**Kick-off: fly-stealing robot for the "machines that eat" exhibition**

A gallery wants a working robotic artwork for its wall: a small robot arm that steals dead flies from a live spider's web and drops them into a microbial fuel cell, which feeds the machine a token share of its power. A camera watches the web. We build one this year.

**What it must do**
- Offer spiders a field at least 180 mm square, and reach at least four fifths of it.
- Take flies up to 7 mm long from webs lying 2 to 12 mm off their backing. Allow 10 g at the tip for fly and silk.
- Finish a catch, from rest to drop, within 30 s.
- Stay where it is when the power is cut. Nothing may fall into the web.
- Hold at least 6 ml of cell filling. Staff must be able to lift the cell out without touching the arm, and a leak must not reach the wall.

**What it must fit**
- At rest, 400 x 400 mm of wall and 350 mm out from it. Moving parts may pass the edges.
- Two fixing points for 5 mm wood screws, level and 200 mm apart. One person hangs it; a visitor must not be able to lift it off.
- At most 3 kg.
- The gallery's 12 V, 5 A adapter with a 5.5 x 2.1 mm plug; at most 23 W.
- Dry indoor air, and visitors looking at it from every side.

**Money and making**
Bought parts and material should stay under €1,200. The work goes to a small exhibition model-making shop. One piece can't pay for moulds or dies, and one person assembles it with hand tools.

# The design

## What a fly asks of an arm

The fly weighs almost nothing, so the arm mostly carries itself. The worst case is the arm stretched out level with 10 g at the tip.

I take a peg ring 200 mm square, five places a side at 50 mm pitch. The pegs stand 15 mm out, which covers webs up to 12 mm. The shoulder sits left of the field, so the picker can park clear of the web.

## Keeping weight off the arm

| Choice | Alternative | Why it loses |
|---|---|---|
| Both motors on the shoulder axis, elbow worked through a parallelogram | Motor at the elbow | 0.21 kg x 9.81 x 0.15 m = 0.31 N m; the shoulder motor is rated 0.27 |
| Arm | Two crossed rails | Guides and belts round the whole web are more to buy and to align |
| Direct drive | Gearbox | Costs more, and 1° of backlash is 4.5 mm at full reach, half the jaws' opening |
| Camera on a fixed boom | Camera on the forearm | Its 25 g adds 0.03 N m at the elbow and takes that motor to about 0.155, against a rating of 0.13 |

The inner link is 150 mm and the forearm 112.5 mm from elbow to picker. The elbow's stop leaves 162° between them, so the reach is 259 mm. The boom's post takes the peg place in the far corner, 286 mm from the shoulder. The picker's 10 mm radius sweeps to 269 mm and clears the post; an arm long enough for that corner would hit it.

**Shoulder.** Picker and payload ask (0.044 + 0.010) kg x 9.81 x 0.259 m = 0.14 N m; links bring it to about 0.17. Pivot friction adds 0.067 while the elbow moves. Even if this motor carried all of it alone, that makes 0.24 against 0.27, half its holding torque.

**Elbow.** 0.054 kg x 9.81 x 0.1125 m = 0.06 N m, plus 0.067 of friction, is 0.127 against 0.13. This is tight, with a 0.21 peak in reserve.

The links are lattices, 15 wide and 3.04 thick with 2 mm rails, about 10 g each. At the root, 0.17 N m over 13 mm between rails is 13 N, or 2 MPa. Stress doesn't matter here; mass does.

## Standing still without current

The rear motor has a spring-applied brake of 0.25 N m against 0.17 of gravity. A second brake would cost money and room, so the elbow holds by friction. At elbow and tail, a spring presses an acetal bush flange onto the link behind with 22 N. With a friction coefficient of 0.2, and about 7.6 mm for the mean radii of a pivot's two rubbing faces together, two pivots give 2 x 22 N x 0.2 x 7.6 mm = 67 N mm, against about 60 of load. Two screw shoulders 0.25 mm over length, as their tolerance allows, leave 57, so each spring must be shimmed to 22 N. The same force stops the joint rocking up to 22 N x 6 mm = 130 N mm.

Sleeved posts stop the arm softly at its limits and keep the parallelogram from flattening.

## Taking the fly without tearing the web

Suction needs a pump and hose, and silk would clog it. A solenoid snaps. I use a 20 mm linear stepper with 25 mm of stroke and four sprung wire jaws.

An O-ring on the jaw holder drags in its sleeve, so each move starts with 5 mm of lost motion. Going in, a cone first opens the jaws to about 9 mm, then the actuator's screw pushes them 20 mm forward. Coming back, they shut where they stand and are drawn out. Their tips run from about 21 mm off the board, clear of the pegs, to 1.3 mm. The actuator needs about 3 N of drag and 0.6 N of opening force, and gives 8 N.

## A column between two motors

The motors face each other across a 36 mm gap between two acrylic plates, and the arm works in it. Each motor takes a turned hub on its D shaft; the motors' own bearings carry the arm. A Hall switch on each plate senses a magnet in the hub beside it and gives home.

The rear motor and brake are 76 mm long and end 40 mm behind the board's face. They need a deep box; at 53 mm it also takes the controller and its leads. The box hangs on a 45° cleat. A screw through each side rail, 1 mm under the wall cleat, keeps it from being lifted off; with one alone, the free end could be tilted up.

Pulling the lower edge out tips the box until its top, 54 mm above the cleat's hook, meets the wall: (2.2 + 1) / 54 = 0.06 rad, or about 15 mm at the lower edge. The screws, 40 mm below the hook, then come forward by 40 x 0.06 + 1 = 3.4 mm. At 2.3 mm behind the wall cleat's front they could slip past it, so they stand 5.8 mm behind.

## A cell that may leak

The pocket is 20 mm wide and 15.5 deep; filled 23 high it holds about 7 ml. Two 2 mm foam gaskets seal the 0.18 mm membrane. Spacers stop them at 1.41 mm, 30% of squeeze. A window in the rear plate airs the cathode. The tray below holds 26.8 x 29.8 x 11.9 mm = 9.5 ml, more than the whole filling.

A leak through the membrane can run down the frame's front, which lies 1 mm ahead of the tray, and miss it. A ledge glued to the rear plate below the cell leads it back. Between its side walls it is 32.8 mm wide at the plate, against the frame's 32. It falls 5 mm over 7 and narrows to 20.8, so that it ends 3.9 mm inside the tray's front wall.

## What each piece is made from

With one to build, every shape is cut, bent or coiled from stock, or printed. Most flat pieces keep to one outline; turned pieces do most of their work in one chucking.

| Pieces | Material | Process |
|---|---|---|
| Face board, rails | Plywood 12 and 9 | Routed, painted |
| Cleats | Beech | Sawn from bevelled strip |
| Pegs, jaws | Spring steel 301 | Cut; jaws bent |
| Links, crank | 7075-T6 | Laser-cut, reamed |
| Hubs, feet, spacers, picker sleeve, boom fittings | 6061-T6 | Turned, drilled, some milled |
| Jaw holder, spreader | Brass | Turned |
| Pivot bushes | Acetal | Turned |
| Pivot springs | Stainless 304 | Coiled |
| Front plate, cell chamber | Acrylic | Milled |
| Rear plate, cell back plate, camera carrier | Acrylic | Laser-cut; first two also milled |
| Inlet plate, boom foot plate | 5052-H32 | Laser-cut |
| Cathode frame; gaskets; electrodes; collectors | Acetal; EPDM foam; carbon cloth; titanium | Laser-cut |
| Funnel, drip tray, leak ledge | PETG | Printed |
| Post, cross rod | Stainless 304 tube | Sawn, drilled; rod slotted |
| Controller | FR4 | Etched, soldered |

Bought: motors, brake, actuator, switches, vision board, membrane, shoulder screws, connectors and fasteners.

## Leads that don't pull on the arm

The picker's thin cable runs along the forearm, loops round the tail, follows the outer link and loops into the column. It is tied at each length, so only the loops bend. The camera's cable runs inside the boom. Leads reach the controller by keyed plugs. A rocker switch cuts the 12 V supply and serves as the stop.

## Building and servicing it

1. Glue and paint the box; fit pegs, boom foot, inlet and controller.
2. Glue the leak ledge to the rear plate, mount the rear motor on it, and the plate on the column's feet.
3. Hang the cell and slide in the tray.
4. Build the arm on the bench and push it onto the rear shaft.
5. Add the front plate with motor and crank, then the crank pin.
6. Fit the boom. The post's glue cures with the camera over the field's centre.
7. Tie and plug the cables, hang the box, drive both lock screws.

With the arm driven aside, two screws and one plug free the cell.

## Against the brief

| Target | Verdict |
|---|---|
| Field 180 mm square | Met: 200 between peg centres |
| Reach four fifths | Estimated 89%; to be tested. Lost: the far top corner, a wedge at the lower left shaded by a column spacer, and a sliver too close to the shoulder |
| Webs at 2 to 12 mm | Pegs met: they stand 15. Tips reach 1.3 mm on paper; the board's warp must be measured against the 0.7 in hand |
| 7 mm flies | Jaws open to about 9 mm; grip to be tested |
| 10 g at the tip | Shoulder met on paper: 0.24 of 0.27 N m. Elbow not shown: 0.127 of 0.13 rests on guessed friction, which must be measured and set between 0.06 and 0.07 |
| Catch in 30 s | Met: at most 2 x (122° + 72°) / 20°/s + 7.4 s of picking = 27 s |
| Stays when cut off | Shoulder met, 0.25 against 0.17 N m; elbow to be tested with shimmed springs, as it rests on friction. Only the jaws' own spring keeps a caught fly out of the web, so the grip test decides that |
| 6 ml of filling | Met: about 7 ml |
| Cell out without touching the arm | Met only after the arm has driven itself aside; parked, the forearm covers one of the two screws. A button to send it aside isn't in the model yet and must be added |
| Leak kept off the wall | To be tested: the tray takes 9.5 ml, and the ledge ends 3.9 mm inside its front wall. The leak test must include the path through the membrane and down the frame's front |
| 400 x 400 x 350 mm at rest | Met: about 309 x 320 x 299, over the lead loop and parked picker |
| Two fixing points, can't be lifted off | Fixing points met: level, 200 mm apart. One person can lower the box onto the cleat. Lifting off met on paper: the lock screws stop either end after 1 mm, and with the lower edge pulled out they come forward 3.4 of the 5.8 mm that they stand behind the wall cleat's front |
| 3 kg | Estimated 2.2 kg; to be weighed |
| 12 V, 23 W | Supply met. Power not shown: an estimated 1.9 A x 12 V = 22.8 W, nothing in hand. If it measures over 23, the arm's motors and the picker must be powered in turn |
| €1,200 | Not costed; to be priced before ordering. Plain direct-drive steppers, one brake and no moulds serve it |
| Token share of power | Estimated 0.25 mW at 0.5 V, stepped up for the 5 V rail; to be measured on a live cell |
| One person, hand tools | Screws, glue and plugs suit it; the shop must hot-press the cathode onto the membrane |
| Dry air, seen from every side | Materials suit dry air; looks to be judged on the built piece |

Weak spots:
- Under load the shoulder lags by about 0.36°, 1.6 mm at full reach. Calibration must take that out.
- When both joints turn the same way, the front shaft would turn at their sum, up to 40°/s. This may excite the arm, so the controller holds that shaft to 20°/s. The longest catch then takes 27 s instead of 20.
- The lens must see 60° both ways to cover the field at the peg tips, and the parked arm hides part of the web's upper left from it. The order must name such a lens, and the controller must move the arm aside to look.
- At its stops the arm can pass 110 mm below the board.

Open point:
- Wet test of cell, ledge and tray: holds up release until it has kept the wall dry.

design.py (build123d, millimetres) builds the pieces and their assembly, and ends with product, the parts list, where each made piece names the folder of its shop programs. Its other words: bodies: what moves as one, the first standing still; joins: how the copies of a body hold; joints: a tree, each at 0 in the pose drawn; after: joints that move first; holds_by: the pair that keeps a setting, or hand, or load; stops: copies that meet at the end of a range; loops: pins that close a linkage; followers: pushed along until they touch; springs: their two ends; cables: drawn only; order: each copy with the way it comes from, and how far; show: about six seconds of the product at work; stands: false if it is held, hung or bolted down; mounted: what a wall, door or bench holds; pushed: stays until it is moved on; in_place: wound, tied or threaded where it sits; limbs: a latch, tab or flap that bends as part of its piece; yearly: how many are made in a year; spec: the ratings, loads, sizes and flows of such a product; drives: what moves each axis; tools: tool points with their payload. Part 1 of 3:

FILE: design.py
"""Fly-stealing robot: a wall-hung backboard with web pegs, a camera boom, a parallelogram arm and a microbial fuel cell.

Places are given on the backboard: u to the right and v up from its lower left corner, h off its face toward the room.
"""

import math

from build123d import *


# Backboard
BOARD = 290
FACE_T = 12
FACE_EDGE_R = 1.5
BOX_DEPTH = 53
RAIL_T = 9
REBATE = 4  # depth of all rebates and housings
RAIL_W = BOX_DEPTH - FACE_T + REBATE
SIDE_L = BOARD - 2 * (RAIL_T - REBATE)
BUFFER_D, BUFFER_T, BUFFER_SPAN = 8, 2.2, 240
WALL_H = -BOX_DEPTH - BUFFER_T
CLEAT_T, CLEAT_LAND, CLEAT_TOP = 15, 2, 266  # French cleat with a 45 degree bevel
CLEAT_BEVEL = CLEAT_T - CLEAT_LAND
BOX_CLEAT_W, BOX_CLEAT_L = 30, BOARD - 2 * (RAIL_T - REBATE)
WALL_CLEAT_W, WALL_CLEAT_L = 46, 266
WALL_SCREW_SPAN, WALL_SCREW_UP, WALL_SCREW_HOLE, WALL_SCREW_HEAD = 200, 17, 5.5, 10
WALL_CLEAT_V = CLEAT_TOP - BOX_CLEAT_W + CLEAT_BEVEL - CLEAT_LAND - BUFFER_T - WALL_CLEAT_W
LOCK_D, LOCK_L, LOCK_PILOT, LOCK_HEAD, LOCK_H, LOCK_PLAY = 3.5, 25, 2.5, 7, -46, 1  # these screws stand under the wall cleat and keep the box from lifting
HARNESS_HOLE, HARNESS_AT = 20, (0, -70)  # from the shoulder
CELL_LEAD_HOLE, CELL_LEAD_AT = 4, (14, 45)  # under the socket at which the cell is unplugged
MOTOR_WINDOW, MOTOR_WINDOW_R, MOTOR_SLOT = 44, 4.5, (10, 44)  # the rear motor and its leads come out into the box
M3_CLEAR, PILOT_D = 3.2, 2.1
EDGE_BREAK = 0.3  # on ends and as the lead-in of seats

# Peg ring
FIELD = (175, 175)
PEG_PITCH, PEG_D, PEG_OUT, PEG_IN, PEG_HOLE = 50, 2, 15, 8, 2.05
POST = (FIELD[0] + 2 * PEG_PITCH, FIELD[1] + 2 * PEG_PITCH)
PEGS = [(FIELD[0] + i * PEG_PITCH, FIELD[1] + k * PEG_PITCH) for i in range(-2, 3) for k in range(-2, 3) if 2 in (abs(i), abs(k)) and (i, k) != (2, 2)]

# Supply inlet, in the bottom rail
INLET_U, INLET_H = 220, -(BOX_DEPTH + FACE_T) / 2
INLET_L, INLET_W, INLET_T = 96, 34, 1.52
INLET_WINDOW, INLET_WINDOW_R = (72, 22), 4
INLET_SCREWS = [(x, y) for x in (-43, 43) for y in (-10, 10)]
INLET_SCREW_HEAD, CLINCH_HOLE = 6.7, 4.2
ROCKER_X, ROCKER_CUT = -22, (19.2, 13)
FUSE_X, FUSE_HOLE = 3, 12.2
JACK_X, JACK_HOLE = 25, 8.2  # 5.5 x 2.1 barrel socket

# Controller, on the back of the face board
PCB_AT, PCB_L, PCB_W, PCB_T, PCB_R, PCB_GAP = (135, 85), 100, 70, 1.6, 3, 6
PCB_HOLES = [(x, y) for x in (-46, 46) for y in (-31, 31)]
PCB_PILOT_DEEP = 9
PIN_PITCH = {"XH": 2.5, "PH": 2}  # JST XH for supply, brake and arm motors; the smaller JST PH for the light leads
SOCKET_SIZE = {"XH": (4.9, 5.75, 7, 0.75), "PH": (3.9, 4.5, 6, 0.55)}  # length beyond the pins, width, height, wall
PLUG_H = {"XH": 10, "PH": 8}  # off the board, pushed home
SOCKET_Y, SOCKET_FLOOR, PLUG_PLAY = -0.5, 2, 0.1
SOCKETS = {  # middle of the row of pins, its angle, series, ways; a lead fits no header of another pin-out
    "supply": (-44, -16, 90, "XH", 2),
    "brake": (44, -20, 90, "XH", 3),
    "shoulder": (44, 16, 90, "XH", 4),
    "crank": (44, -4, 90, "XH", 6),
    "cell": (11, 30, 0, "PH", 2),
    "shoulder home": (34, 30, 0, "PH", 3),
    "crank home": (23, 30, 0, "PH", 3),
    "picker": (8, -31, 180, "PH", 4),
    "camera": (-28, 30, 0, "PH", 5),
}
CONNECTORS = {("XH", 2): "Two-way", ("XH", 3): "Three-way", ("XH", 4): "Four-way", ("XH", 6): "Six-way",
              ("PH", 2): "Small two-way", ("PH", 3): "Small three-way", ("PH", 4): "Small four-way", ("PH", 5): "Small five-way"}

# Column; x and y count from the shoulder
SHOULDER = (33, 123)
COLUMN_W, COLUMN_R = 44, 4
STUD_X, STUD_Y = 17.5, 106
STUDS = [(x, y) for y in (-STUD_Y, STUD_Y) for x in (-STUD_X, STUD_X)]
FRONT_L, FRONT_T, FRONT_EDGE_R = 222, 8, 2
REAR_TOP, REAR_T = 169, 6
REAR_H, PLATE_GAP, WASHER_T, BROAD_WASHER_T = 36, 36, 0.5, 0.8
COLUMN_FOOT_D, SPACER_D, SPACER_TAP_DEEP, SPACER_DRILL_DEEP, TOMMY_D, TOMMY_AT = 9, 6, 9, 11, 2, 3
SPACER_L = PLATE_GAP - 2 * WASHER_T
REAR_STUD_L, REAR_THREAD_L, FRONT_STUD_L, FRONT_THREAD_L = 14, 9, 12, 5  # the spacers' own M3 ends
INNER_FACE_H = REAR_H + REAR_T
FRONT_H = INNER_FACE_H + PLATE_GAP
ARM_TIE_AT, ARM_TIE_SPAN, TIE_INSET = (0, -64), 8, 1.1  # two holes for the tie that relieves the arm's cable
ARM_CABLE_HOLE, ARM_CABLE_AT = 13, (0, -52)  # passes the picker's plug
LEAD_TIE_AT = (-17.5, -53)

# Front motor: NEMA 17 stepper with a second shaft
MOTOR_SIDE, MOTOR_L, MOTOR_PITCH, MOTOR_PILOT, MOTOR_PILOT_H = 42.3, 34, 31, 22, 2
MOTOR_EAR, MOTOR_FRONT, MOTOR_REAR, MOTOR_RELIEF_R = 4, 8, 9, 3.1
MOTOR_HOLES = [(x, y) for x in (-MOTOR_PITCH / 2, MOTOR_PITCH / 2) for y in (-MOTOR_PITCH / 2, MOTOR_PITCH / 2)]
MOTOR_OUTLET = (0, -23, -29.5)
PILOT_BORE = MOTOR_PILOT + 0.1
SHAFT_D, SHAFT_L, SHAFT_FLAT, SHAFT_FLAT_L, SHAFT_STUB = 5, 20, 2, 15, 10

# Rear motor: NEMA 17 stepper, 48 long, with a spring-applied brake
STEPPER_S = 42.3  # side of the square flange
STEPPER_L = 48  # body length behind the flange's face
STEPPER_P = 31  # pitch of the four screw holes
STEPPER_HOLE = 3  # screw hole: thread's diameter (NEMA 8 to 17, tapped) or through hole (23, 34)
STEPPER_DEEP = 4.5  # depth of the screw hole
STEPPER_PILOT = 22  # centring boss's diameter
STEPPER_PH = 2  # centring boss's height
STEPPER_D = 5  # shaft diameter
STEPPER_SL = 18  # shaft's length from the flange's face
STEPPER_FLAT = 4.5  # from the flat, or the keyway's floor, to the shaft's far side; equal to D if round
STEPPER_CUT = 5  # width of the flat or keyway
STEPPER_CL = 15  # length of the flat or keyway from the shaft's end
STEPPER_FRONT = 8  # front end cap's thickness
STEPPER_REAR = 9  # rear end cap's thickness
STEPPER_CH = 4.5  # chamfer of the four corners
STEPPER_HEAD = 0  # room cut in the corners for screw heads, radius; 0 if the holes are tapped
STEPPER_WIRE = 1.2  # lead's outer diameter
BRAKE_D, BRAKE_L = 38, 28

# Shoulder screws of the three pivots
PIVOT_D = 4  # shoulder diameter, h8
PIVOT_L, CRANK_PIN_L = 12, 8  # shoulder lengths, +0.25 / 0
PIVOT_M = 3  # thread, major diameter
PIVOT_PITCH = 0.5  # thread pitch
PIVOT_B = 7  # thread length below the shoulder, neck included
PIVOT_NECK = 2.2  # neck diameter between thread and shoulder
PIVOT_NECKW = 1.5  # neck length, without thread
PIVOT_RELIEF = 1  # grinding relief under the head, where the shoulder doesn't guide
PIVOT_HEAD = 7  # head diameter
PIVOT_K = 3  # head height
PIVOT_HEX = 2  # hexagon socket, across flats
PIVOT_SOCKET = 1.5  # socket depth

# Arm
LINK_L, LINK_W, LINK_T = 150, 15, 3.04
LATTICE_PITCH, LATTICE_RAIL, LATTICE_WEB, LATTICE_R = LINK_L / 4, 2, 2.4, 0.8
CRANK_L = LATTICE_PITCH
ROOT_D = 24  # where a link sits on its hub
SHOULDER_ANGLE, CRANK_ANGLE = 55, -35
BUSH_SEAT, BUSH_TIGHT, BUSH_BORE, BUSH_BODY_L, BUSH_FLANGE_D, BUSH_FLANGE_T = 6, 0.06, 4.1, 2.9, 12, 1.75
# At elbow and tail a spring presses the link and the bush's flange onto the link behind with 22 N. That takes out the rocking up to 130 N mm,
# and the friction of both, 0.067 N m, holds the forearm's 0.048 N m without current. The crank pin floats 0.8 each way between two washers, and takes up the hubs' tolerances.
PIVOT_WASHER_T, SEAT_WASHER_T = 0.8, 0.5
SPRING_D, SPRING_WIRE, SPRING_COILS, SPRING_FREE = 6.3, 0.9, 3, 7.7
SPRING_SEAT = LINK_T + PIVOT_WASHER_T + SEAT_WASHER_T
SPRING_L = PIVOT_L - BUSH_FLANGE_T - SPRING_SEAT
LEVEL = LINK_T + BUSH_FLANGE_T
SHAFT_PAST_SEAT = 3.5  # each hub goes on until its shaft meets the floor of the bore
INNER_H = REAR_H + STEPPER_SL - SHAFT_PAST_SEAT
FOREARM_H, OUTER_H = INNER_H + LEVEL, INNER_H + 2 * LEVEL
CRANK_H = FRONT_H + FRONT_T - SHAFT_L + SHAFT_PAST_SEAT - LINK_T
STOP_D, STOP_BORE, STOP_L = 8, 5.5, 10  # silicone sleeve, stretched over a spacer
TIE_W, TIE_T = 1.8, 0.7
FOREARM_TIES, OUTER_TIES = (LATTICE_PITCH / 2, 1.5 * LATTICE_PITCH, 103), (21, 2 * LATTICE_PITCH, 135)
CABLE_D = 2
CABLE_SIDE = -(LINK_W + CABLE_D) / 2 - 0.1  # beside the forearm's rail
CABLE_ON_RAIL = (-(LINK_W - LATTICE_RAIL) / 2, LINK_T + CABLE_D / 2 + 0.1)  # on the face of the outer link's rail, which leaves its edge free for the stop
NODE_W = 3.2  # of a rail where the zigzag meets it

# Hubs and home switches
HUB_D, HUB_L, HUB_SPIGOT, HUB_SPIGOT_L, HUB_VENT = 22, 8, 8, 4.5, 2.5
HUB_SCREW_R, HUB_SCREW_ANGLES = 7.5, (45, 135, 225, 315)
MAGNET_D, MAGNET_T, MAGNET_HOLE, MAGNET_Z = 3, 2, 3.1, -5.5
HOME_L, HOME_W, HOME_T, HOME_PITCH, HOME_END = 25.5, 11, 3, 17, 5  # flat Hall switch; it senses at its end, and needs no setting
HOME_AT = (0, HUB_D / 2 + 1.5)
HOME_HOLES = [(HOME_AT[0], HOME_AT[1] + HOME_END + y) for y in (0, HOME_PITCH)]
HOME_TAP_DEEP, HOME_DRILL_DEEP = 5.75, 6.5  # flat floors, which keep the front plate's face whole

# Picker; heights count from the forearm's back. The drag ring holds the jaws back, so each move of the actuator begins with the lost motion:
# going in, the spreader opens the jaws clear of the web and then carries them through it; coming back, they shut where they stand and are then drawn out.
ACTUATOR_D, ACTUATOR_L, ACTUATOR_COLLAR = 20, 20, 3
NOSE_D, NOSE_PITCH, NOSE_L, STROKE, LOST_MOTION, SCREW_D, SCREW_OUT, ROD_THREAD_L = 10, 1, 7, 25, 5, 4, 8, 3
NOSE_END = LINK_T - NOSE_L
SLEEVE_D, SLEEVE_NUT_D, SLEEVE_NUT_L, SLEEVE_FLATS, SLEEVE_L, SLEEVE_BORE, SLEEVE_THREAD_L = 11, 14, 6, 13, 28, 9, 5.5
HOLDER_D, HOLDER_L, HOLDER_POCKET, HOLDER_BORE = 8.9, 6.5, 4.2, 3.3
DRAG_BORE, DRAG_CORD, DRAG_GROOVE_D, DRAG_GROOVE_W, DRAG_GROOVE_AT = 7, 1, 7.3, 1.3, 1.8  # greased, 3 N of drag against the 0.6 N that open the jaws
JAW_COUNT, JAW_WIRE, JAW_HOLE, JAW_IN, JAW_BEND_R, JAW_FREE, JAW_SWING = 4, 0.3, 0.4, 3, 1, 1, 10.5
JAW_NECK, JAW_SHANK, JAW_WAIST, JAW_TIP = (2.9, -0.5), (2.6, -8), (0.45, -12.5), (0.5, -23.5)  # radius and height; the ramp runs from shank to waist
JAW_CAGE = [(0.6, -17), (1.8, -19.5), (1.8, -22.9)]
JAW_POINTS = [(JAW_NECK[0], JAW_IN), JAW_NECK, JAW_SHANK, JAW_WAIST, *JAW_CAGE, JAW_TIP]
JAW_ROOT = NOSE_END - HOLDER_L
SPREADER_D, SPREADER_NECK_D, SPREADER_L, SPREADER_TAP_DEEP, SPREADER_DRILL_DEEP, SPREADER_TOMMY = 4.7, 3.2, 11.2, 3.8, 5, 1.2
END_PLAY = 0.3  # the actuator gets home before the holder is clamped against its nose
SPREADER_NECK_L = HOLDER_L + END_PLAY

# Fuel cell, behind the rear plate; x and y count from the shoulder
CELL_W, CELL_TONGUE_W, CELL_FOOT, CELL_STEP, CELL_TOP, CELL_CORNER_R = 32, 25, 103, 113, 150, 3.5
CELL_WINDOW, CELL_WINDOW_R, CELL_WINDOW_Y = (20, 26), 4, 129  # holds 7 ml, filled to just under the throat
CELL_HANGERS = [(-STUD_X, 164), (STUD_X, 164)]
CELL_UPPER_SCREWS = [(side * (CELL_W / 2 - CELL_CORNER_R), CELL_TOP - CELL_CORNER_R) for side in (-1, 1)]
CELL_LOWER_SCREWS = [(-8, 108), (8, 108)]
CELL_SCREWS = CELL_UPPER_SCREWS + CELL_LOWER_SCREWS
FRAME_T, FRAME_GAP, FRAME_TOP, FRAME_NOTCH, FRAME_NOTCH_DEEP = 6, 0.5, 159, 17, 3
VENT, VENT_R, VENT_Y = (28, 42), 3, 135  # window in the rear plate that lets air to the cathode
MEMBRANE_T = 0.18  # Nafion 117 as sold
GASKET_T, SEAL_GAP, SEAL_SPACER_HOLE = 2, 3, 6.2  # four spacers stop the foam at 30% of squeeze
GASKET_SQUEEZED = (SEAL_GAP - MEMBRANE_T) / 2
ELECTRODE_T, ELECTRODE_LAP = 0.4, 2  # the cloth ends inside the seal
COLLECTOR_T, COLLECTOR_SLOTS, COLLECTOR_BAR = 0.3, 5, 1.2
TAB_W, TAB_END, TERMINAL_L = 3, (7.5, 156), 5  # solid metal, bedded in sealant, crosses the seal above the liquid
CHAMBER_T, CHAMBER_FLOOR, THROAT_D, THROAT_Z = 18.5, 3, 12, 10.5
BACK_T, BACK_SINK_D, BACK_SINK = 6, 6, 3.5
FRAME_H = REAR_H - FRAME_GAP - FRAME_T
MEMBRANE_H = FRAME_H - GASKET_SQUEEZED - MEMBRANE_T
CHAMBER_H = FRAME_H - SEAL_GAP - CHAMBER_T
CELL_SPACER_L = REAR_H - CHAMBER_H
FUNNEL_FOOT_D, FUNNEL_D, FUNNEL_MOUTH, FUNNEL_BORE, FUNNEL_SPIGOT_L, FUNNEL_PLAY, FUNNEL_LEAD_IN = 14, 27, 24, 9, 5.5, 0.4, 0.5
FUNNEL_L, FUNNEL_RIM, FUNNEL_LEAN = REAR_TOP - CELL_TOP, 2, 3.5  # its mouth leans toward the room, under the withdrawn jaws
TRAY_W, TRAY_DEEP, TRAY_HIGH, TRAY_WALL, TRAY_Y = 30, 33, 16, 1.6, 70  # takes the whole filling
TRAY_RUNG_X, TRAY_GROOVE = 8, 2.5  # it lies on two rungs, and lifts out sideways
LEDGE_W, LEDGE_LIP_W, LEDGE_OUT, LEDGE_FALL, LEDGE_HIGH, LEDGE_Y = 36, 24, 7, 5, 4.5, 91  # leads a leak through the membrane back into the tray, and clears the lifted tray

# Boom
TUBE_D, TUBE_WALL, TUBE_SEAT = 6, 1, 6.13  # the seats take tube up to 0.1 over size
DOG_D, DOG_L, DOG_HOLE, GRUB_L = 2, 0.75, 2.1, 4  # the grub screws' dog points key the tubes
BOOM_CHAMFER, FOOT_CHAMFER, FOOT_CONE = 0.5, 0.8, 2.5
ROD_H = 237
ROD_SPAN, ROD_ANGLE = math.dist(POST, FIELD), 225
ROD_BACK, ROD_OVER = 5, 9
ROD_SLOT, ROD_SLOT_DEEP, ROD_SLOT_PAST = 2.4, 1.7, 1.5  # open to the ends, so that the rod slides in over the threaded cable
FOOT_D, FOOT_T, FOOT_HOLE, FOOT_SHANK_L, FOOT_STUD_L, FOOT_SOCKET, FOOT_BORE = 14, 4, 8, 10, 9, 10, 2.9
FOOT_FLATS, FOOT_FLATS_L, FOOT_PLATE, FOOT_PLATE_T, KEY_PLAY = 5, 8.5, 22, 1.52, 0.1  # the plate keys the foot to the corner of the rails
KNUCKLE_D, KNUCKLE_L, KNUCKLE_CROSS, KNUCKLE_SOCKET, KNUCKLE_GRUB, WIRE_BORE = 12, 20, 13.5, 9.5, 6, 4
KNUCKLE_END_D, KNUCKLE_TAPER, KNUCKLE_SEAM, SEAM_W, SEAM_DEEP = 10, 9, 17.3, 0.5, 0.4
POST_L = ROD_H - KNUCKLE_CROSS + KNUCKLE_SOCKET + FOOT_SOCKET - FOOT_T
BOSS_FLANGE_D, BOSS_RIM_T, BOSS_FLANGE_T, BOSS_D, BOSS_L, BOSS_CROSS, BOSS_CROWN = 23, 1.2, 2.7, 11, 12.5, 6, 1.5
BOSS_STUB_D, BOSS_STUB_PITCH, BOSS_STUB_L, BOSS_FLATS = 8, 0.75, 5.5, 7
LINER_D, LINER_BORE, LINER_L = 4.2, 3, 8  # guards the camera cable at each end of the cross rod
FOOT_LINER_D, FOOT_LINER_BORE, FOOT_LINER_L = 3, 2.4, 14  # and where it leaves the foot
CAMERA_SIDE, CAMERA_SCREWS, CAMERA_HOLE, CAMERA_GAP, CAMERA_T = 48, 41, 2.7, 6, 1.6
CAMERA_TAP_DEEP, CAMERA_STUD_L = 4, 6  # of the four standoffs
CAMERA_HOLES = [(x, y) for x in (-CAMERA_SCREWS / 2, CAMERA_SCREWS / 2) for y in (-CAMERA_SCREWS / 2, CAMERA_SCREWS / 2)]
CARRIER_T, CARRIER_R = 3, 1.5
CARRIER_H = ROD_H - BOSS_CROSS - CARRIER_T
CAMERA_H = CARRIER_H - CAMERA_GAP
CAMERA_PLUG = (2, 18.5, 1.6)

UPRIGHT = (Align.CENTER, Align.CENTER, Align.MIN)
HANGING = (Align.CENTER, Align.CENTER, Align.MAX)
FLIP = Rot(0, 180, 0)


def polar(origin, radius, angle):
    return origin[0] + radius * math.cos(math.radians(angle)), origin[1] + radius * math.sin(math.radians(angle))


def on_column(x, y):
    return SHOULDER[0] + x, SHOULDER[1] + y


def half_section(*points):
    """The outline (radius, z) of a turned piece."""
    with BuildSketch(Plane.XZ) as section:
        with BuildLine():
            Polyline(*points, close=True)
        make_face()
    return section.sketch


def keyed_hole(d, flats):
    """For a stud with two flats across x."""
    with BuildSketch() as hole:
        Circle(d / 2 + KEY_PLAY)
        Rectangle(flats + KEY_PLAY, 2 * d, mode=Mode.INTERSECT)
    return hole.sketch


# Backboard

PCB_SCREWS = [(PCB_AT[0] - x, PCB_AT[1] + y) for x, y in PCB_HOLES]
FACE_HOLES = {  # through the face board, by diameter
    M3_CLEAR: [on_column(*stud) for stud in STUDS],
    CELL_LEAD_HOLE: [on_column(*CELL_LEAD_AT)],
    FOOT_HOLE: [POST],
    HARNESS_HOLE: [on_column(*HARNESS_AT)],
}


def motor_window():
    with BuildSketch() as window:
        with Locations(SHOULDER):
            Rectangle(MOTOR_WINDOW, MOTOR_WINDOW)
            Rectangle(*MOTOR_SLOT, align=(Align.CENTER, Align.MAX))
        fillet(window.vertices(), MOTOR_WINDOW_R)
    return window.sketch


def make_face_board():
    window = motor_window()
    with BuildPart() as board:
        Box(BOARD, BOARD, FACE_T, align=(Align.MIN, Align.MIN, Align.MAX))
        fillet(board.edges().group_by(Axis.Z)[-1], FACE_EDGE_R)
        with BuildSketch(Plane.XY.offset(-FACE_T)):  # rebate for the rails
            with Locations((BOARD / 2, BOARD / 2)):
                Rectangle(BOARD, BOARD)
                Rectangle(BOARD - 2 * RAIL_T, BOARD - 2 * RAIL_T, mode=Mode.SUBTRACT)
        extrude(amount=REBATE, mode=Mode.SUBTRACT)
        extrude(window, amount=FACE_T, dir=(0, 0, -1), mode=Mode.SUBTRACT)
        with Locations(*PEGS):
            Cylinder(PEG_HOLE / 2, PEG_IN, align=HANGING, mode=Mode.SUBTRACT)
        for d, places in FACE_HOLES.items():
            with Locations(*places):
                Hole(d / 2)
        with Locations(*[(u, v, -FACE_T) for u, v in PCB_SCREWS]):
            Cylinder(PILOT_D / 2, PCB_PILOT_DEEP, align=UPRIGHT, mode=Mode.SUBTRACT)
    return board.part


HOUSING_X = CLEAT_TOP - BOX_CLEAT_W / 2 - BOARD / 2
LOCK_AT = (WALL_CLEAT_V - LOCK_PLAY - LOCK_D / 2 - BOARD / 2, RAIL_W / 2 - BOX_DEPTH - LOCK_H)
INLET_X, INLET_Y = INLET_U - BOARD / 2, -BOX_DEPTH + RAIL_W / 2 - INLET_H
INLET_BOLTS = [(INLET_X + x, INLET_Y + y, 0) for x, y in INLET_SCREWS]


def side_rail(side):
    """The wall lies at +y of the right rail (side 1) and at -y of the left one (side -1)."""
    with BuildPart() as rail:
        Box(SIDE_L, RAIL_W, RAIL_T, align=UPRIGHT)
        with Locations((HOUSING_X, 0, RAIL_T)):  # housing for the cleat
            Box(BOX_CLEAT_W, RAIL_W, REBATE, align=HANGING, mode=Mode.SUBTRACT)
        with Locations(Pos(LOCK_AT[0], side * LOCK_AT[1]) * FLIP):
            CounterSinkHole(LOCK_PILOT / 2, LOCK_HEAD / 2, counter_sink_angle=90)
    return rail.part


def make_side_rail():
    return side_rail(-1)


def make_right_side_rail():
    return side_rail(1)


def make_top_rail():
    with BuildPart() as rail:
        Box(BOARD, RAIL_W, RAIL_T, align=UPRIGHT)
        with Locations((0, 0, RAIL_T)):
            with GridLocations(BOARD - RAIL_T, 0, 2, 1):
                Box(RAIL_T, RAIL_W, REBATE, align=HANGING, mode=Mode.SUBTRACT)
    return rail.part


def make_bottom_rail():
    blank = make_top_rail()
    with BuildPart() as rail:
        add(blank)
        with BuildSketch():  # window for the supply inlet
            with Locations((INLET_X, INLET_Y)):
                RectangleRounded(*INLET_WINDOW, INLET_WINDOW_R)
        extrude(amount=RAIL_T, mode=Mode.SUBTRACT)
        with Locations(*[Pos(place) * FLIP for place in INLET_BOLTS]):
            CounterSinkHole(M3_CLEAR / 2, INLET_SCREW_HEAD / 2, counter_sink_angle=90)
    return rail.part


def cleat_outline(width):
    return [(0, 0), (width, 0), (width, CLEAT_LAND), (width - CLEAT_BEVEL, CLEAT_T), (0, CLEAT_T)]


def make_cleat(length, width):
    """Its broad face lies on z = 0, the bevel at +y."""
    with BuildPart() as cleat:
        with BuildSketch(Plane.YZ):
            Polygon(*cleat_outline(width), align=None)
        extrude(amount=length / 2, both=True)
    return cleat.part


def make_box_cleat():
    return make_cleat(BOX_CLEAT_L, BOX_CLEAT_W)


def make_wall_cleat():
    blank = make_cleat(WALL_CLEAT_L, WALL_CLEAT_W)
    with BuildPart() as cleat:
        add(blank)
        with Locations(Pos(0, WALL_SCREW_UP) * FLIP):
            with GridLocations(WALL_SCREW_SPAN, 0, 2, 1):
                CounterSinkHole(WALL_SCREW_HOLE / 2, WALL_SCREW_HEAD / 2, counter_sink_angle=90)
    return cleat.part


def make_peg():
    with BuildPart() as peg:
        Cylinder(PEG_D / 2, PEG_IN + PEG_OUT, align=UPRIGHT)
        chamfer(peg.edges().filter_by(GeomType.CIRCLE), EDGE_BREAK)
    return peg.part


def make_inlet_plate():
    with BuildPart() as plate:
        with BuildSketch():
            RectangleRounded(INLET_L, INLET_W, 2)
            with Locations((ROCKER_X, 0)):
                Rectangle(*ROCKER_CUT, mode=Mode.SUBTRACT)
            with Locations((FUSE_X, 0)):
                Circle(FUSE_HOLE / 2, mode=Mode.SUBTRACT)
            with Locations((JACK_X, 0)):
                Circle(JACK_HOLE / 2, mode=Mode.SUBTRACT)
            with Locations(*INLET_SCREWS):
                Circle(CLINCH_HOLE / 2, mode=Mode.SUBTRACT)  # for M3 clinch nuts
        extrude(amount=INLET_T)
    return plate.part


def make_controller():
    with BuildPart() as board:
        with BuildSketch():
            RectangleRounded(PCB_L, PCB_W, PCB_R)
            with Locations(*PCB_HOLES):
                Circle(M3_CLEAR / 2, mode=Mode.SUBTRACT)
        extrude(amount=PCB_T)
    return board.part


# Column

TRAY_SCREWS = [(x, TRAY_Y + TRAY_GROOVE - SPACER_D / math.sqrt(2)) for x in (-TRAY_RUNG_X, TRAY_RUNG_X)]
ARM_TIE_HOLES = [(ARM_TIE_AT[0] + side * ARM_TIE_SPAN / 2, ARM_TIE_AT[1]) for side in (-1, 1)]
REAR_CLEAR_HOLES = STUDS + MOTOR_HOLES + CELL_HANGERS + TRAY_SCREWS + ARM_TIE_HOLES + [LEAD_TIE_AT]


def make_front_plate():
    with BuildPart() as plate:
        with BuildSketch():
            RectangleRounded(COLUMN_W, FRONT_L, COLUMN_R)
        extrude(amount=FRONT_T)
        fillet(plate.edges().group_by(Axis.Z)[-1], FRONT_EDGE_R)
        with Locations((0, 0, FRONT_T)):
            CounterSinkHole(PILOT_BORE / 2, PILOT_BORE / 2 + EDGE_BREAK, counter_sink_angle=90)  # NEMA 17 pilot
        with Locations(*MOTOR_HOLES):
            Hole(3 / 2)  # M3
        with Locations(*STUDS):
            Hole(M3_CLEAR / 2)
        with Locations(*HOME_HOLES):
            Cylinder(3 / 2, HOME_TAP_DEEP, align=UPRIGHT, mode=Mode.SUBTRACT)  # M3
            Cylinder(2.5 / 2, HOME_DRILL_DEEP, align=UPRIGHT, mode=Mode.SUBTRACT)
    return plate.part


def make_rear_plate():
    with BuildPart() as plate:
        with BuildSketch():
            with Locations((0, -FRONT_L / 2)):
                RectangleRounded(COLUMN_W, FRONT_L / 2 + REAR_TOP, COLUMN_R, align=(Align.CENTER, Align.MIN))
            with Locations((0, VENT_Y)):
                RectangleRounded(*VENT, VENT_R, mode=Mode.SUBTRACT)
        extrude(amount=REAR_T)
        with Locations(FLIP):
            CounterSinkHole(PILOT_BORE / 2, PILOT_BORE / 2 + EDGE_BREAK, counter_sink_angle=90)  # NEMA 17 pilot
        with Locations(*HOME_HOLES):
            Hole(3 / 2)  # M3
        with Locations(*REAR_CLEAR_HOLES):
            Hole(M3_CLEAR / 2)
        with Locations(ARM_CABLE_AT):
            Hole(ARM_CABLE_HOLE / 2)
    return plate.part


def make_standoff(d, length):
    with BuildPart() as standoff:
        Cylinder(d / 2, length, align=UPRIGHT)
        chamfer(standoff.edges().filter_by(GeomType.CIRCLE), EDGE_BREAK)
        with Locations(FLIP, Pos(0, 0, length)):
            Cylinder(3 / 2, SPACER_TAP_DEEP, align=HANGING, mode=Mode.SUBTRACT)  # M3
            Cylinder(2.5 / 2, SPACER_DRILL_DEEP, align=HANGING, mode=Mode.SUBTRACT)
    return standoff.part


def make_column_foot():
    return make_standoff(COLUMN_FOOT_D, REAR_H)


def make_column_spacer():
    """Its rear end clamps the rear plate to a foot; its front end takes the front plate and a dome nut."""
    with BuildPart() as spacer:
        Cylinder(SPACER_D / 2, SPACER_L, align=UPRIGHT)
        with Locations((0, 0, -REAR_STUD_L)):
            Cylinder(3 / 2, REAR_STUD_L + SPACER_L + FRONT_STUD_L, align=UPRIGHT)  # M3
        ends = spacer.edges().filter_by(GeomType.CIRCLE).group_by(Axis.Z)
        chamfer(ends[0] + ends[-1], EDGE_BREAK)
        with Locations(Location((0, 0, TOMMY_AT), (0, 90, 0))):
            Hole(TOMMY_D / 2)
    return spacer.part


def make_cell_spacer():
    return make_standoff(SPACER_D, CELL_SPACER_L)


# Arm

HUB_SCREWS = [polar((0, 0), HUB_SCREW_R, angle) for angle in HUB_SCREW_ANGLES]
HUB_SPIGOT_D = HUB_SPIGOT - 0.03


def make_hub():
    """The link seats on z = 0. The home switch's magnet sits at +y; the set screw comes from -y."""
    with BuildPart() as hub:
        Cylinder(HUB_D / 2, HUB_L, align=HANGING)
        Cylinder(HUB_SPIGOT_D / 2, HUB_SPIGOT_L, align=UPRIGHT)
        ends = hub.edges().filter_by(GeomType.CIRCLE).group_by(Axis.Z)
        chamfer(ends[0] + ends[-1], EDGE_BREAK)
        Hole(HUB_VENT / 2)
        with Locations(Pos(0, 0, -HUB_L) * FLIP):
            CounterSinkHole(SHAFT_D / 2, SHAFT_D / 2 + EDGE_BREAK, HUB_L + SHAFT_PAST_SEAT, 90)  # 5 H7 for the NEMA 17 shaft
        with Locations(Location((0, HUB_D / 2, MAGNET_Z), (-90, 0, 0))):
            Hole(MAGNET_HOLE / 2, MAGNET_T)
        with Locations(*HUB_SCREWS):
            Hole(3 / 2)  # M3
        with BuildSketch(Plane.XZ):
            with Locations((0, -HUB_L / 2)):
                Circle(3 / 2)  # M3
        extrude(amount=HUB_D / 2, mode=Mode.SUBTRACT)
    return hub.part


def root_screws(link_angle):
    return [polar((0, 0), HUB_SCREW_R, angle - link_angle) for angle in HUB_SCREW_ANGLES]


def lattice(side, bosses, root=False):
    """A Warren truss along x. Its zigzag meets the rail on that side at both ends; the bays at bosses keep only their corners."""
    inside = LINK_W / 2 - LATTICE_RAIL
    slope = (LINK_W - LATTICE_RAIL) / (LATTICE_PITCH / 2)
    apex = (LINK_W - LATTICE_RAIL) / 2 - LATTICE_WEB / 2 * math.hypot(1, slope)
    half = (apex + inside) / slope
    corner_start, corner_peak, root_clear = 4.5, 8, 14
    windows = []
    for bay in range(9):
        x, up = bay * LATTICE_PITCH / 2, side * (-1) ** bay
        if x in bosses:
            corner = [(corner_start, -inside), (half, -inside), (corner_peak, apex - corner_peak * slope)]
            windows += [[(x + hand * along, up * across) for along, across in corner] for hand in (-1, 1) if 0 < x + hand < LINK_L]
        elif bay:
            windows.append([(root_clear if root and bay == 1 else x - half, -up * inside), (x + half, -up * inside), (x, up * apex)])
    with BuildSketch() as cutouts:
        for corners in windows:
            with BuildLine():
                FilletPolyline(*corners, radius=LATTICE_R, close=True)
            make_face()
    with BuildSketch() as truss:
        with Locations((LINK_L / 2, 0)):
            SlotCenterToCenter(LINK_L, LINK_W)
        if root:
            Circle(ROOT_D / 2)
            fillet(truss.vertices().filter_by_position(Axis.X, 1, ROOT_D / 2 - 1), 5)
        add(cutouts.sketch, mode=Mode.SUBTRACT)
    return truss.sketch


def make_inner_link():
    outline = lattice(-1, (CRANK_L, LINK_L), root=True)
    with BuildPart() as link:
        extrude(outline, amount=LINK_T, dir=(0, 0, 1))
        with Locations(FLIP):
            CounterSinkHole(HUB_SPIGOT / 2, HUB_SPIGOT / 2 + EDGE_BREAK, counter_sink_angle=90)
        with Locations(*root_screws(SHOULDER_ANGLE), (CRANK_L, 0)):
            Hole(M3_CLEAR / 2)
        with Locations((LINK_L, 0)):
            Hole(3 / 2)  # M3
    return link.part


def make_outer_link():
    outline = lattice(-1, (0, LINK_L))
    with BuildPart() as link:
        extrude(outline, amount=LINK_T, dir=(0, 0, 1))
        Hole(3 / 2)  # M3
        with Locations(Pos(LINK_L, 0) * FLIP):
            CounterSinkHole(BUSH_SEAT / 2, BUSH_SEAT / 2 + EDGE_BREAK, counter_sink_angle=90)
    return link.part


NOSE_HOLE = NOSE_D + 0.1


def make_forearm():
    outline = lattice(1, (0, CRANK_L, LINK_L))
    with BuildPart() as link:
        extrude(outline, amount=LINK_T, dir=(0, 0, 1))
        Hole(3 / 2)  # M3
        with Locations(Pos(CRANK_L, 0) * FLIP):
            CounterSinkHole(BUSH_SEAT / 2, BUSH_SEAT / 2 + EDGE_BREAK, counter_sink_angle=90)
        with Locations((LINK_L, 0, LINK_T)):
            CounterSinkHole(NOSE_HOLE / 2, NOSE_HOLE / 2 + EDGE_BREAK, counter_sink_angle=90)
    return link.part


def make_crank():
    flank = math.degrees(math.acos((ROOT_D - LINK_W) / 2 / CRANK_L))
    pin = (CRANK_L, 0)
    with BuildPart() as crank:
        with BuildSketch():
            with BuildLine():
                root = CenterArc((0, 0), ROOT_D / 2, flank, 360 - 2 * flank)
                eye = CenterArc(pin, LINK_W / 2, -flank, 2 * flank)
                Line(root @ 1, eye @ 0)
                Line(eye @ 1, root @ 0)
            make_face()
        extrude(amount=LINK_T)
        with Locations((0, 0, LINK_T)):
            CounterSinkHole(HUB_SPIGOT / 2, HUB_SPIGOT / 2 + EDGE_BREAK, counter_sink_angle=90)
        with Locations(*root_screws(CRANK_ANGLE)):
            Hole(M3_CLEAR / 2)
        with Locations(Pos(*pin) * FLIP):
            CounterSinkHole(BUSH_SEAT / 2, BUSH_SEAT / 2 + EDGE_BREAK, counter_sink_angle=90)
    return crank.part


def make_pivot_bush():
    """The link seats on z = 0; the flange below it is the thrust face, and spaces the next link."""
    with BuildPart() as bush:
        Cylinder((BUSH_SEAT + BUSH_TIGHT) / 2, BUSH_BODY_L, align=UPRIGHT)
        chamfer(bush.edges().group_by(Axis.Z)[-1], EDGE_BREAK)
        Cylinder(BUSH_FLANGE_D / 2, BUSH_FLANGE_T, align=HANGING)
        with Locations((0, 0, BUSH_BODY_L)):
            CounterSinkHole(BUSH_BORE / 2, BUSH_BORE / 2 + EDGE_BREAK, counter_sink_angle=90)
    return bush.part


def make_pivot_spring():
    with BuildPart() as spring:
        Cylinder(SPRING_D / 2, SPRING_L, align=UPRIGHT)
        Hole(SPRING_D / 2 - SPRING_WIRE)
    return spring.part


# Picker

JAW_HOLES = [polar((0, 0), JAW_NECK[0], 360 * k / JAW_COUNT) for k in range(JAW_COUNT)]
RAMP = (JAW_SHANK[0] - JAW_WAIST[0]) / (JAW_SHANK[1] - JAW_WAIST[1])
SPREADER_TIP_D = 2 * (JAW_SHANK[0] - RAMP * (END_PLAY + SPREADER_L + JAW_SHANK[1])) - JAW_WIRE * math.hypot(1, RAMP)
SPREADER_CONE = (SPREADER_D - SPREADER_TIP_D) / 2 / RAMP


def make_picker_sleeve():
    """Screws onto the actuator's nose as its nut; the jaw holder and its drag ring run in the bore."""
    with BuildPart() as sleeve:
        Cylinder(SLEEVE_D / 2, SLEEVE_L, align=HANGING)
        Cylinder(SLEEVE_NUT_D / 2, SLEEVE_NUT_L, align=HANGING)
        Hole(SLEEVE_BORE / 2)
        chamfer(sleeve.edges().group_by(Axis.Z)[0], EDGE_BREAK)
        Cylinder(NOSE_D / 2, SLEEVE_THREAD_L, align=HANGING, mode=Mode.SUBTRACT)  # M10 x 1
        with GridLocations(SLEEVE_FLATS + 2, 0, 2, 1):  # spanner flats
            Box(2, SLEEVE_NUT_D, SLEEVE_NUT_L, align=HANGING, mode=Mode.SUBTRACT)
    return sleeve.part


def make_jaw_holder():
    """The actuator's screw crosses the pocket before it pushes on its floor."""
    with BuildPart() as holder:
        Cylinder(HOLDER_D / 2, HOLDER_L, align=HANGING)
        chamfer(holder.edges().filter_by(GeomType.CIRCLE), EDGE_BREAK)
        CounterBoreHole(HOLDER_BORE / 2, HOLDER_POCKET / 2, LOST_MOTION)
        with BuildSketch(Plane.XY.offset(-DRAG_GROOVE_AT)):
            Circle(HOLDER_D / 2)
            Circle(DRAG_GROOVE_D / 2, mode=Mode.SUBTRACT)
        extrude(amount=-DRAG_GROOVE_W, mode=Mode.SUBTRACT)
        with Locations(*[(x, y, -HOLDER_L) for x, y in JAW_HOLES]):
            Cylinder(JAW_HOLE / 2, JAW_IN, align=UPRIGHT, mode=Mode.SUBTRACT)
    return holder.part


def make_jaw_spreader():
    """Its shoulder, on z = 0, draws the holder back. Its cone centres the jaws' ramps and opens them."""
    with BuildPart() as spreader:
        Cylinder(SPREADER_NECK_D / 2, SPREADER_NECK_L, align=UPRIGHT)
        Cylinder(SPREADER_D / 2, SPREADER_L - SPREADER_CONE, align=HANGING)
        with Locations((0, 0, -SPREADER_L)):
            Cone(SPREADER_TIP_D / 2, SPREADER_D / 2, SPREADER_CONE, align=UPRIGHT)
        with Locations((0, 0, SPREADER_NECK_L)):
            Cylinder(2 / 2, SPREADER_TAP_DEEP, align=HANGING, mode=Mode.SUBTRACT)  # M2
            Cylinder(1.6 / 2, SPREADER_DRILL_DEEP, align=HANGING, mode=Mode.SUBTRACT)
        with Locations(Location((0, 0, -TOMMY_AT), (0, 90, 0))):
            Hole(SPREADER_TOMMY / 2)
    return spreader.part


def make_jaw():
    """Drawn shut, as its own spring keeps it; the four cage the fly, and their hooks open to 9 across."""
    with BuildPart() as jaw:
        with BuildLine(Plane.XZ) as path:
            FilletPolyline(*JAW_POINTS, radius=JAW_BEND_R)
        with BuildSketch(Plane((JAW_NECK[0], 0, JAW_IN))):
            Circle(JAW_WIRE / 2)
        sweep(path=path.wire())
    return jaw.part


# Fuel cell


def cell_outline(top, width=CELL_W):
    """The tongue at its foot passes between the column's feet."""
    right = [(CELL_TONGUE_W / 2, CELL_FOOT), (CELL_TONGUE_W / 2, CELL_STEP - 3), (width / 2, CELL_STEP - 3 + (width - CELL_TONGUE_W) / 2), (width / 2, top)]
    with BuildSketch() as outline:
        Polygon(*right, *[(-x, y) for x, y in reversed(right)], align=None)
        fillet(outline.vertices(), CELL_CORNER_R)
    return outline.sketch


def seal_outline():
    """Gaskets and membrane are located by the four spacers."""
    blank = cell_outline(CELL_TOP)
    with BuildSketch() as outline:
        add(blank)
        with Locations(*CELL_LOWER_SCREWS):
            Circle(SEAL_SPACER_HOLE / 2, mode=Mode.SUBTRACT)
        with Locations((-CELL_W / 2, CELL_TOP), (CELL_W / 2, CELL_TOP)):
            notch = 2 * CELL_CORNER_R + SEAL_SPACER_HOLE
            RectangleRounded(notch, notch, SEAL_SPACER_HOLE / 2, mode=Mode.SUBTRACT)
    return outline.sketch


def cell_window():
    with BuildSketch() as window:
        with Locations((0, CELL_WINDOW_Y)):
            RectangleRounded(*CELL_WINDOW, CELL_WINDOW_R)
    return window.sketch


def make_cell_chamber():
    outline, window = cell_outline(CELL_TOP), cell_window()
    with BuildPart() as chamber:
        extrude(outline, amount=CHAMBER_T)
        extrude(window.moved(Pos(0, 0, CHAMBER_FLOOR)), amount=CHAMBER_T, mode=Mode.SUBTRACT)
        with Locations(*CELL_SCREWS):
            Hole(M3_CLEAR / 2)
        with Locations(Location((0, CELL_TOP, THROAT_Z), (-90, 0, 0))):  # throat for the receptacle
            CounterSinkHole(THROAT_D / 2, THROAT_D / 2 + EDGE_BREAK, CELL_TOP - CELL_WINDOW_Y, 90)
    return chamber.part


def make_cathode_frame():
    outline, window = cell_outline(FRAME_TOP), cell_window()
    with BuildPart() as frame:
        extrude(outline, amount=FRAME_T)
        extrude(window, amount=FRAME_T, mode=Mode.SUBTRACT)
        with BuildSketch():
            with Locations((0, FRAME_TOP)):
                RectangleRounded(FRAME_NOTCH, 2 * FRAME_NOTCH_DEEP, 2.5)
        extrude(amount=FRAME_T, mode=Mode.SUBTRACT)
        with Locations(*CELL_SCREWS):
            Hole(3 / 2)  # M3
    return frame.part


def make_cell_gasket():
    outline, window = seal_outline(), cell_window()
    with BuildPart() as gasket:
        extrude(outline, amount=GASKET_T)
        extrude(window, amount=GASKET_T, mode=Mode.SUBTRACT)
    return gasket.part


def make_membrane():
    outline = seal_outline()
    with BuildPart() as membrane:
        extrude(outline, amount=MEMBRANE_T)
    return membrane.part


def electrode_outline():
    with BuildSketch() as outline:
        with Locations((0, CELL_WINDOW_Y)):
            RectangleRounded(*(side + 2 * ELECTRODE_LAP for side in CELL_WINDOW), CELL_WINDOW_R + ELECTRODE_LAP)
    return outline.sketch


def make_cathode():
    outline = electrode_outline()
    with BuildPart() as cloth:
        extrude(outline, amount=ELECTRODE_T)
    return cloth.part


def make_anode():
    return make_cathode()


def make_collector():
    """A grid that the gasket presses onto an electrode; it also holds the cathode flat on the membrane."""
    outline, pitch = electrode_outline(), (CELL_WINDOW[0] + COLLECTOR_BAR) / COLLECTOR_SLOTS
    with BuildPart() as grid:
        with BuildSketch():
            add(outline)
            with Locations((TAB_END[0], (TAB_END[1] + CELL_WINDOW_Y) / 2)):
                Rectangle(TAB_W, TAB_END[1] - CELL_WINDOW_Y)
            with Locations((0, CELL_WINDOW_Y)):
                with GridLocations(pitch, 0, COLLECTOR_SLOTS, 1):
                    RectangleRounded(pitch - COLLECTOR_BAR, CELL_WINDOW[1] - ELECTRODE_LAP, 1, mode=Mode.SUBTRACT)
        extrude(amount=COLLECTOR_T)
    return grid.part


def make_cell_back_plate():
    outline = cell_outline(REAR_TOP, COLUMN_W)
    with BuildPart() as plate:
        extrude(outline, amount=BACK_T)
        with Locations(*[Pos(place) * FLIP for place in CELL_SCREWS + CELL_HANGERS]):
            CounterBoreHole(M3_CLEAR / 2, BACK_SINK_D / 2, BACK_SINK)
    return plate.part


FUNNEL_SPIGOT_D = THROAT_D - FUNNEL_PLAY


def funnel_cone(foot, mouth):
    with BuildPart() as cone:
        with BuildSketch():
            Circle(foot / 2)
        with BuildSketch(Plane((0, -FUNNEL_LEAN, FUNNEL_L - FUNNEL_RIM))):
            Circle(mouth / 2)
        loft()
        with Locations((0, -FUNNEL_LEAN, FUNNEL_L)):
            Cylinder(mouth / 2, FUNNEL_RIM, align=HANGING)
    return cone.part


def make_receptacle():
    outside, inside = funnel_cone(FUNNEL_FOOT_D, FUNNEL_D), funnel_cone(FUNNEL_BORE, FUNNEL_MOUTH)
    with BuildPart() as funnel:
        Cylinder(FUNNEL_SPIGOT_D / 2, FUNNEL_SPIGOT_L, align=HANGING)
        chamfer(funnel.edges().group_by(Axis.Z)[0], FUNNEL_LEAD_IN)
        add(outside)
        add(inside, mode=Mode.SUBTRACT)
        Cylinder(FUNNEL_BORE / 2, FUNNEL_SPIGOT_L, align=HANGING, mode=Mode.SUBTRACT)
    return funnel.part


def make_drip_tray():
    with BuildPart() as tray:
        with BuildSketch():
            RectangleRounded(TRAY_W, TRAY_DEEP, 2)
        extrude(amount=TRAY_HIGH)
        with BuildSketch(Plane.XY.offset(TRAY_GROOVE + TRAY_WALL)):
            RectangleRounded(TRAY_W - 2 * TRAY_WALL, TRAY_DEEP - 2 * TRAY_WALL, 1)
        extrude(amount=TRAY_HIGH, mode=Mode.SUBTRACT)
        with BuildSketch(Plane.XZ):  # V grooves for the rungs
            with GridLocations(2 * TRAY_RUNG_X, 0, 2, 1):
                RegularPolygon(TRAY_GROOVE, 4)
        extrude(amount=TRAY_DEEP / 2, both=True, mode=Mode.SUBTRACT)
    return tray.part


def ledge_block(wall):
    with BuildPart() as block:
        with BuildSketch(Plane((0, LEDGE_Y + LEDGE_FALL + wall, 0))):
            Rectangle(LEDGE_W - 2 * wall, LEDGE_HIGH, align=(Align.CENTER, Align.MIN))
        with BuildSketch(Plane((0, LEDGE_Y + wall, LEDGE_OUT))):
            Rectangle(LEDGE_LIP_W - 2 * wall, LEDGE_HIGH, align=(Align.CENTER, Align.MIN))
        loft()
    return block.part


def make_leak_ledge():
    """A chute, glued by z = 0 to the rear plate, which closes its upper end."""
    outside, channel = ledge_block(0), ledge_block(TRAY_WALL)
    with BuildPart() as ledge:
        add(outside)
        add(channel, mode=Mode.SUBTRACT)
    return ledge.part


# Boom

FOOT_SHANK_D, FOOT_STUD_D = FOOT_HOLE - 0.1, 6
POST_KEY = POST_L - KNUCKLE_SOCKET + KNUCKLE_GRUB
ROD_SLOTS = [(-ROD_BACK - ROD_SLOT, ROD_SLOT_PAST), (ROD_SPAN + ROD_OVER + ROD_SLOT, ROD_SPAN - ROD_SLOT_PAST)]


def make_boom_foot():
    with BuildPart() as foot:
        Cylinder(FOOT_D / 2, FOOT_T, align=UPRIGHT)
        chamfer(foot.edges().group_by(Axis.Z)[-1], FOOT_CONE)
        Cylinder(FOOT_SHANK_D / 2, FOOT_SHANK_L, align=HANGING)
        Cylinder(FOOT_STUD_D / 2, FOOT_SHANK_L + FOOT_STUD_L, align=HANGING)  # M6
        chamfer(foot.edges().group_by(Axis.Z)[0], FOOT_CHAMFER)
        Hole(FOOT_BORE / 2)
        with Locations((0, 0, FOOT_T)):
            CounterSinkHole(TUBE_SEAT / 2, TUBE_SEAT / 2 + EDGE_BREAK, FOOT_SOCKET, 90)
        with Locations((0, 0, -FOOT_SHANK_L - FOOT_STUD_L)):
            with GridLocations(FOOT_FLATS + 2, 0, 2, 1):
                Box(2, FOOT_STUD_D, FOOT_FLATS_L, align=UPRIGHT, mode=Mode.SUBTRACT)
    return foot.part


def make_boom_foot_plate():
    """Spreads the nut's load on the plywood; its edges at +x and +y lie against the rails."""
    hole, corner = keyed_hole(FOOT_STUD_D, FOOT_FLATS), BOARD - RAIL_T - POST[0] - KEY_PLAY
    with BuildPart() as plate:
        with BuildSketch():
            with Locations((corner, corner)):
                RectangleRounded(FOOT_PLATE, FOOT_PLATE, 2, align=(Align.MAX, Align.MAX))
            add(hole, mode=Mode.SUBTRACT)
        extrude(amount=FOOT_PLATE_T)
    return plate.part

def make_boom_post():
    with BuildPart() as post:
        Cylinder(TUBE_D / 2, POST_L, align=UPRIGHT)
        chamfer(post.edges().filter_by(GeomType.CIRCLE), EDGE_BREAK)
        Hole(TUBE_D / 2 - TUBE_WALL)
        with Locations(Location((0, 0, POST_KEY), (0, -90, 0))):
            Cylinder(DOG_HOLE / 2, TUBE_D, align=UPRIGHT, mode=Mode.SUBTRACT)
    return post.part


def make_cross_rod():
    """Runs along x from the post's axis; the camera cable passes through the two slots underneath."""
    with BuildPart() as rod:
        with BuildSketch(Plane.YZ.offset(-ROD_BACK)):
            Circle(TUBE_D / 2)
            Circle(TUBE_D / 2 - TUBE_WALL, mode=Mode.SUBTRACT)
        extrude(amount=ROD_BACK + ROD_SPAN + ROD_OVER)
        chamfer(rod.edges().filter_by(GeomType.CIRCLE).group_by(SortBy.RADIUS)[-1], EDGE_BREAK)
        with Locations((0, 0), (ROD_SPAN, 0)):
            Cylinder(DOG_HOLE / 2, TUBE_D, align=UPRIGHT, mode=Mode.SUBTRACT)
        with BuildSketch(Plane.XY.offset(-TUBE_D / 2)):
            for start, end in ROD_SLOTS:
                SlotCenterPoint(((start + end) / 2, 0), (end, 0), ROD_SLOT)
        extrude(amount=ROD_SLOT_DEEP, mode=Mode.SUBTRACT)
    return rod.part


def make_knuckle():
    with BuildPart() as knuckle:
        Cone(KNUCKLE_END_D / 2, KNUCKLE_D / 2, KNUCKLE_TAPER, align=UPRIGHT)
        with Locations((0, 0, KNUCKLE_TAPER)):
            Cylinder(KNUCKLE_D / 2, KNUCKLE_L - KNUCKLE_TAPER, align=UPRIGHT)
        chamfer(knuckle.edges().group_by(Axis.Z)[-1], BOOM_CHAMFER)
        with BuildSketch(Plane.XY.offset(KNUCKLE_SEAM)):  # sets off the cap
            Circle(KNUCKLE_D / 2)
            Circle(KNUCKLE_D / 2 - SEAM_DEEP, mode=Mode.SUBTRACT)
        extrude(amount=SEAM_W, mode=Mode.SUBTRACT)
        Hole(3 / 2)  # M3 for the cross rod's grub screw
        Cylinder(WIRE_BORE / 2, KNUCKLE_CROSS, align=UPRIGHT, mode=Mode.SUBTRACT)
        with Locations(FLIP):
            CounterSinkHole(TUBE_SEAT / 2, TUBE_SEAT / 2 + EDGE_BREAK, KNUCKLE_SOCKET, 90)
        with Locations(Location((0, 0, KNUCKLE_CROSS), (0, 90, 0))):
            Hole(TUBE_SEAT / 2)
        with Locations(Location((0, 0, KNUCKLE_GRUB), (0, -90, 0))):
            Cylinder(3 / 2, KNUCKLE_D, align=UPRIGHT, mode=Mode.SUBTRACT)  # M3 for the post's grub screw
    return knuckle.part


def make_camera_hub():
    with BuildPart() as hub:
        Cylinder(BOSS_FLANGE_D / 2, BOSS_RIM_T, align=UPRIGHT)
        with Locations((0, 0, BOSS_RIM_T)):
            Cone(BOSS_FLANGE_D / 2, BOSS_D / 2, BOSS_FLANGE_T - BOSS_RIM_T, align=UPRIGHT)
        Cylinder(BOSS_D / 2, BOSS_L, align=UPRIGHT)
        chamfer(hub.edges().group_by(Axis.Z)[-1], BOSS_CROWN)
        Cylinder(BOSS_STUB_D / 2, BOSS_STUB_L, align=HANGING)  # M8 x 0.75
        chamfer(hub.edges().group_by(Axis.Z)[0], BOOM_CHAMFER)
        with GridLocations(BOSS_FLATS + 2, 0, 2, 1):  # key the carrier
            Box(2, BOSS_STUB_D, BOSS_STUB_L, align=HANGING, mode=Mode.SUBTRACT)
        Hole(3 / 2)  # M3
        with Locations((0, 0, BOSS_CROSS)):
            Cylinder(WIRE_BORE / 2, BOSS_CROSS + BOSS_STUB_L, align=HANGING, mode=Mode.SUBTRACT)
        with Locations(Location((0, 0, BOSS_CROSS), (0, 90, 0))):
            Hole(TUBE_SEAT / 2)
    return hub.part


def make_camera_carrier():
    hole = keyed_hole(BOSS_STUB_D, BOSS_FLATS)
    with BuildPart() as carrier:
        with BuildSketch():
            RectangleRounded(CAMERA_SIDE, CAMERA_SIDE, CARRIER_R)
            add(hole, rotation=ROD_ANGLE, mode=Mode.SUBTRACT)
            with Locations(*CAMERA_HOLES):
                Circle(CAMERA_HOLE / 2, mode=Mode.SUBTRACT)
        extrude(amount=CARRIER_T)
    return carrier.part


# Bought units


def motor_outline():
    """The body behind the flange, with its corners cut away for the screws."""
    relief = MOTOR_SIDE - MOTOR_PITCH + 2 * MOTOR_RELIEF_R
    with BuildSketch() as outline:
        Rectangle(MOTOR_SIDE, MOTOR_SIDE)
        with GridLocations(MOTOR_SIDE, MOTOR_SIDE, 2, 2):
            RectangleRounded(relief, relief, MOTOR_RELIEF_R, mode=Mode.SUBTRACT)
        fillet([corner for corner in outline.vertices() if max(abs(corner.X), abs(corner.Y)) > MOTOR_SIDE / 2 - 0.1], 1)
        Circle(SHAFT_D / 2 + 0.1, mode=Mode.SUBTRACT)
    return outline.sketch


def make_motor_caps():
    """The flange's face lies on z = 0, the body below it; the leads leave at -y."""
    outline = motor_outline()
    with BuildPart() as caps:
        with BuildSketch():
            RectangleRounded(MOTOR_SIDE, MOTOR_SIDE, 2)
            with Locations(*MOTOR_HOLES):
                Circle(M3_CLEAR / 2, mode=Mode.SUBTRACT)
        extrude(amount=-MOTOR_EAR)
        extrude(outline, amount=-MOTOR_FRONT)
        Cylinder(MOTOR_PILOT / 2, MOTOR_PILOT_H, align=UPRIGHT)
        extrude(outline.moved(Pos(0, 0, -MOTOR_L)), amount=MOTOR_REAR)
        Hole(SHAFT_D / 2 + 0.1)
        with Locations((0, 0, -MOTOR_L)):
            Cylinder(4, 1.5, align=UPRIGHT, mode=Mode.SUBTRACT)  # the rear bearing's recess
            with PolarLocations(20.5, 4, start_angle=27):
                Cylinder(1.6, 1, align=UPRIGHT, mode=Mode.SUBTRACT)  # the case screws' recesses
        with Locations(MOTOR_OUTLET):
            Box(10, 2, 4, align=(Align.CENTER, Align.MIN, Align.CENTER))
    return caps.part


def make_motor_stator():
    outline = motor_outline()
    with BuildPart() as stator:
        extrude(outline.moved(Pos(0, 0, -MOTOR_FRONT)), amount=MOTOR_FRONT + MOTOR_REAR - MOTOR_L)
    return stator.part


def make_motor_shaft():
    with BuildPart() as shaft:
        with Locations((0, 0, SHAFT_L)):
            Cylinder(SHAFT_D / 2, SHAFT_L + MOTOR_L + SHAFT_STUB, align=HANGING)
        chamfer(shaft.edges().filter_by(GeomType.CIRCLE), 0.4)
        with Locations((0, -SHAFT_FLAT, SHAFT_L)):
            Box(SHAFT_D, SHAFT_D, SHAFT_FLAT_L, align=(Align.CENTER, Align.MAX, Align.MAX), mode=Mode.SUBTRACT)
    return shaft.part


def stepper_helper(top, tall):
    """A length of the body behind the flange, with room for the screw heads."""
    with BuildPart() as block:
        with Locations((0, 0, top - tall / 2)):
            Box(STEPPER_S, STEPPER_S, tall)
        chamfer(block.edges().filter_by(Axis.Z), STEPPER_CH)
        if STEPPER_HEAD:
            for a in (45, 135, 225, 315):
                with Locations(Location((0, 0, 0), (0, 0, a)) * Location((STEPPER_P * 0.7071, 0, top - tall / 2))):
                    Cylinder(STEPPER_HEAD, tall, mode=Mode.SUBTRACT)
                    Box(STEPPER_S, 2 * STEPPER_HEAD, tall, align=(Align.MIN, Align.CENTER, Align.CENTER), mode=Mode.SUBTRACT)
    return block.part
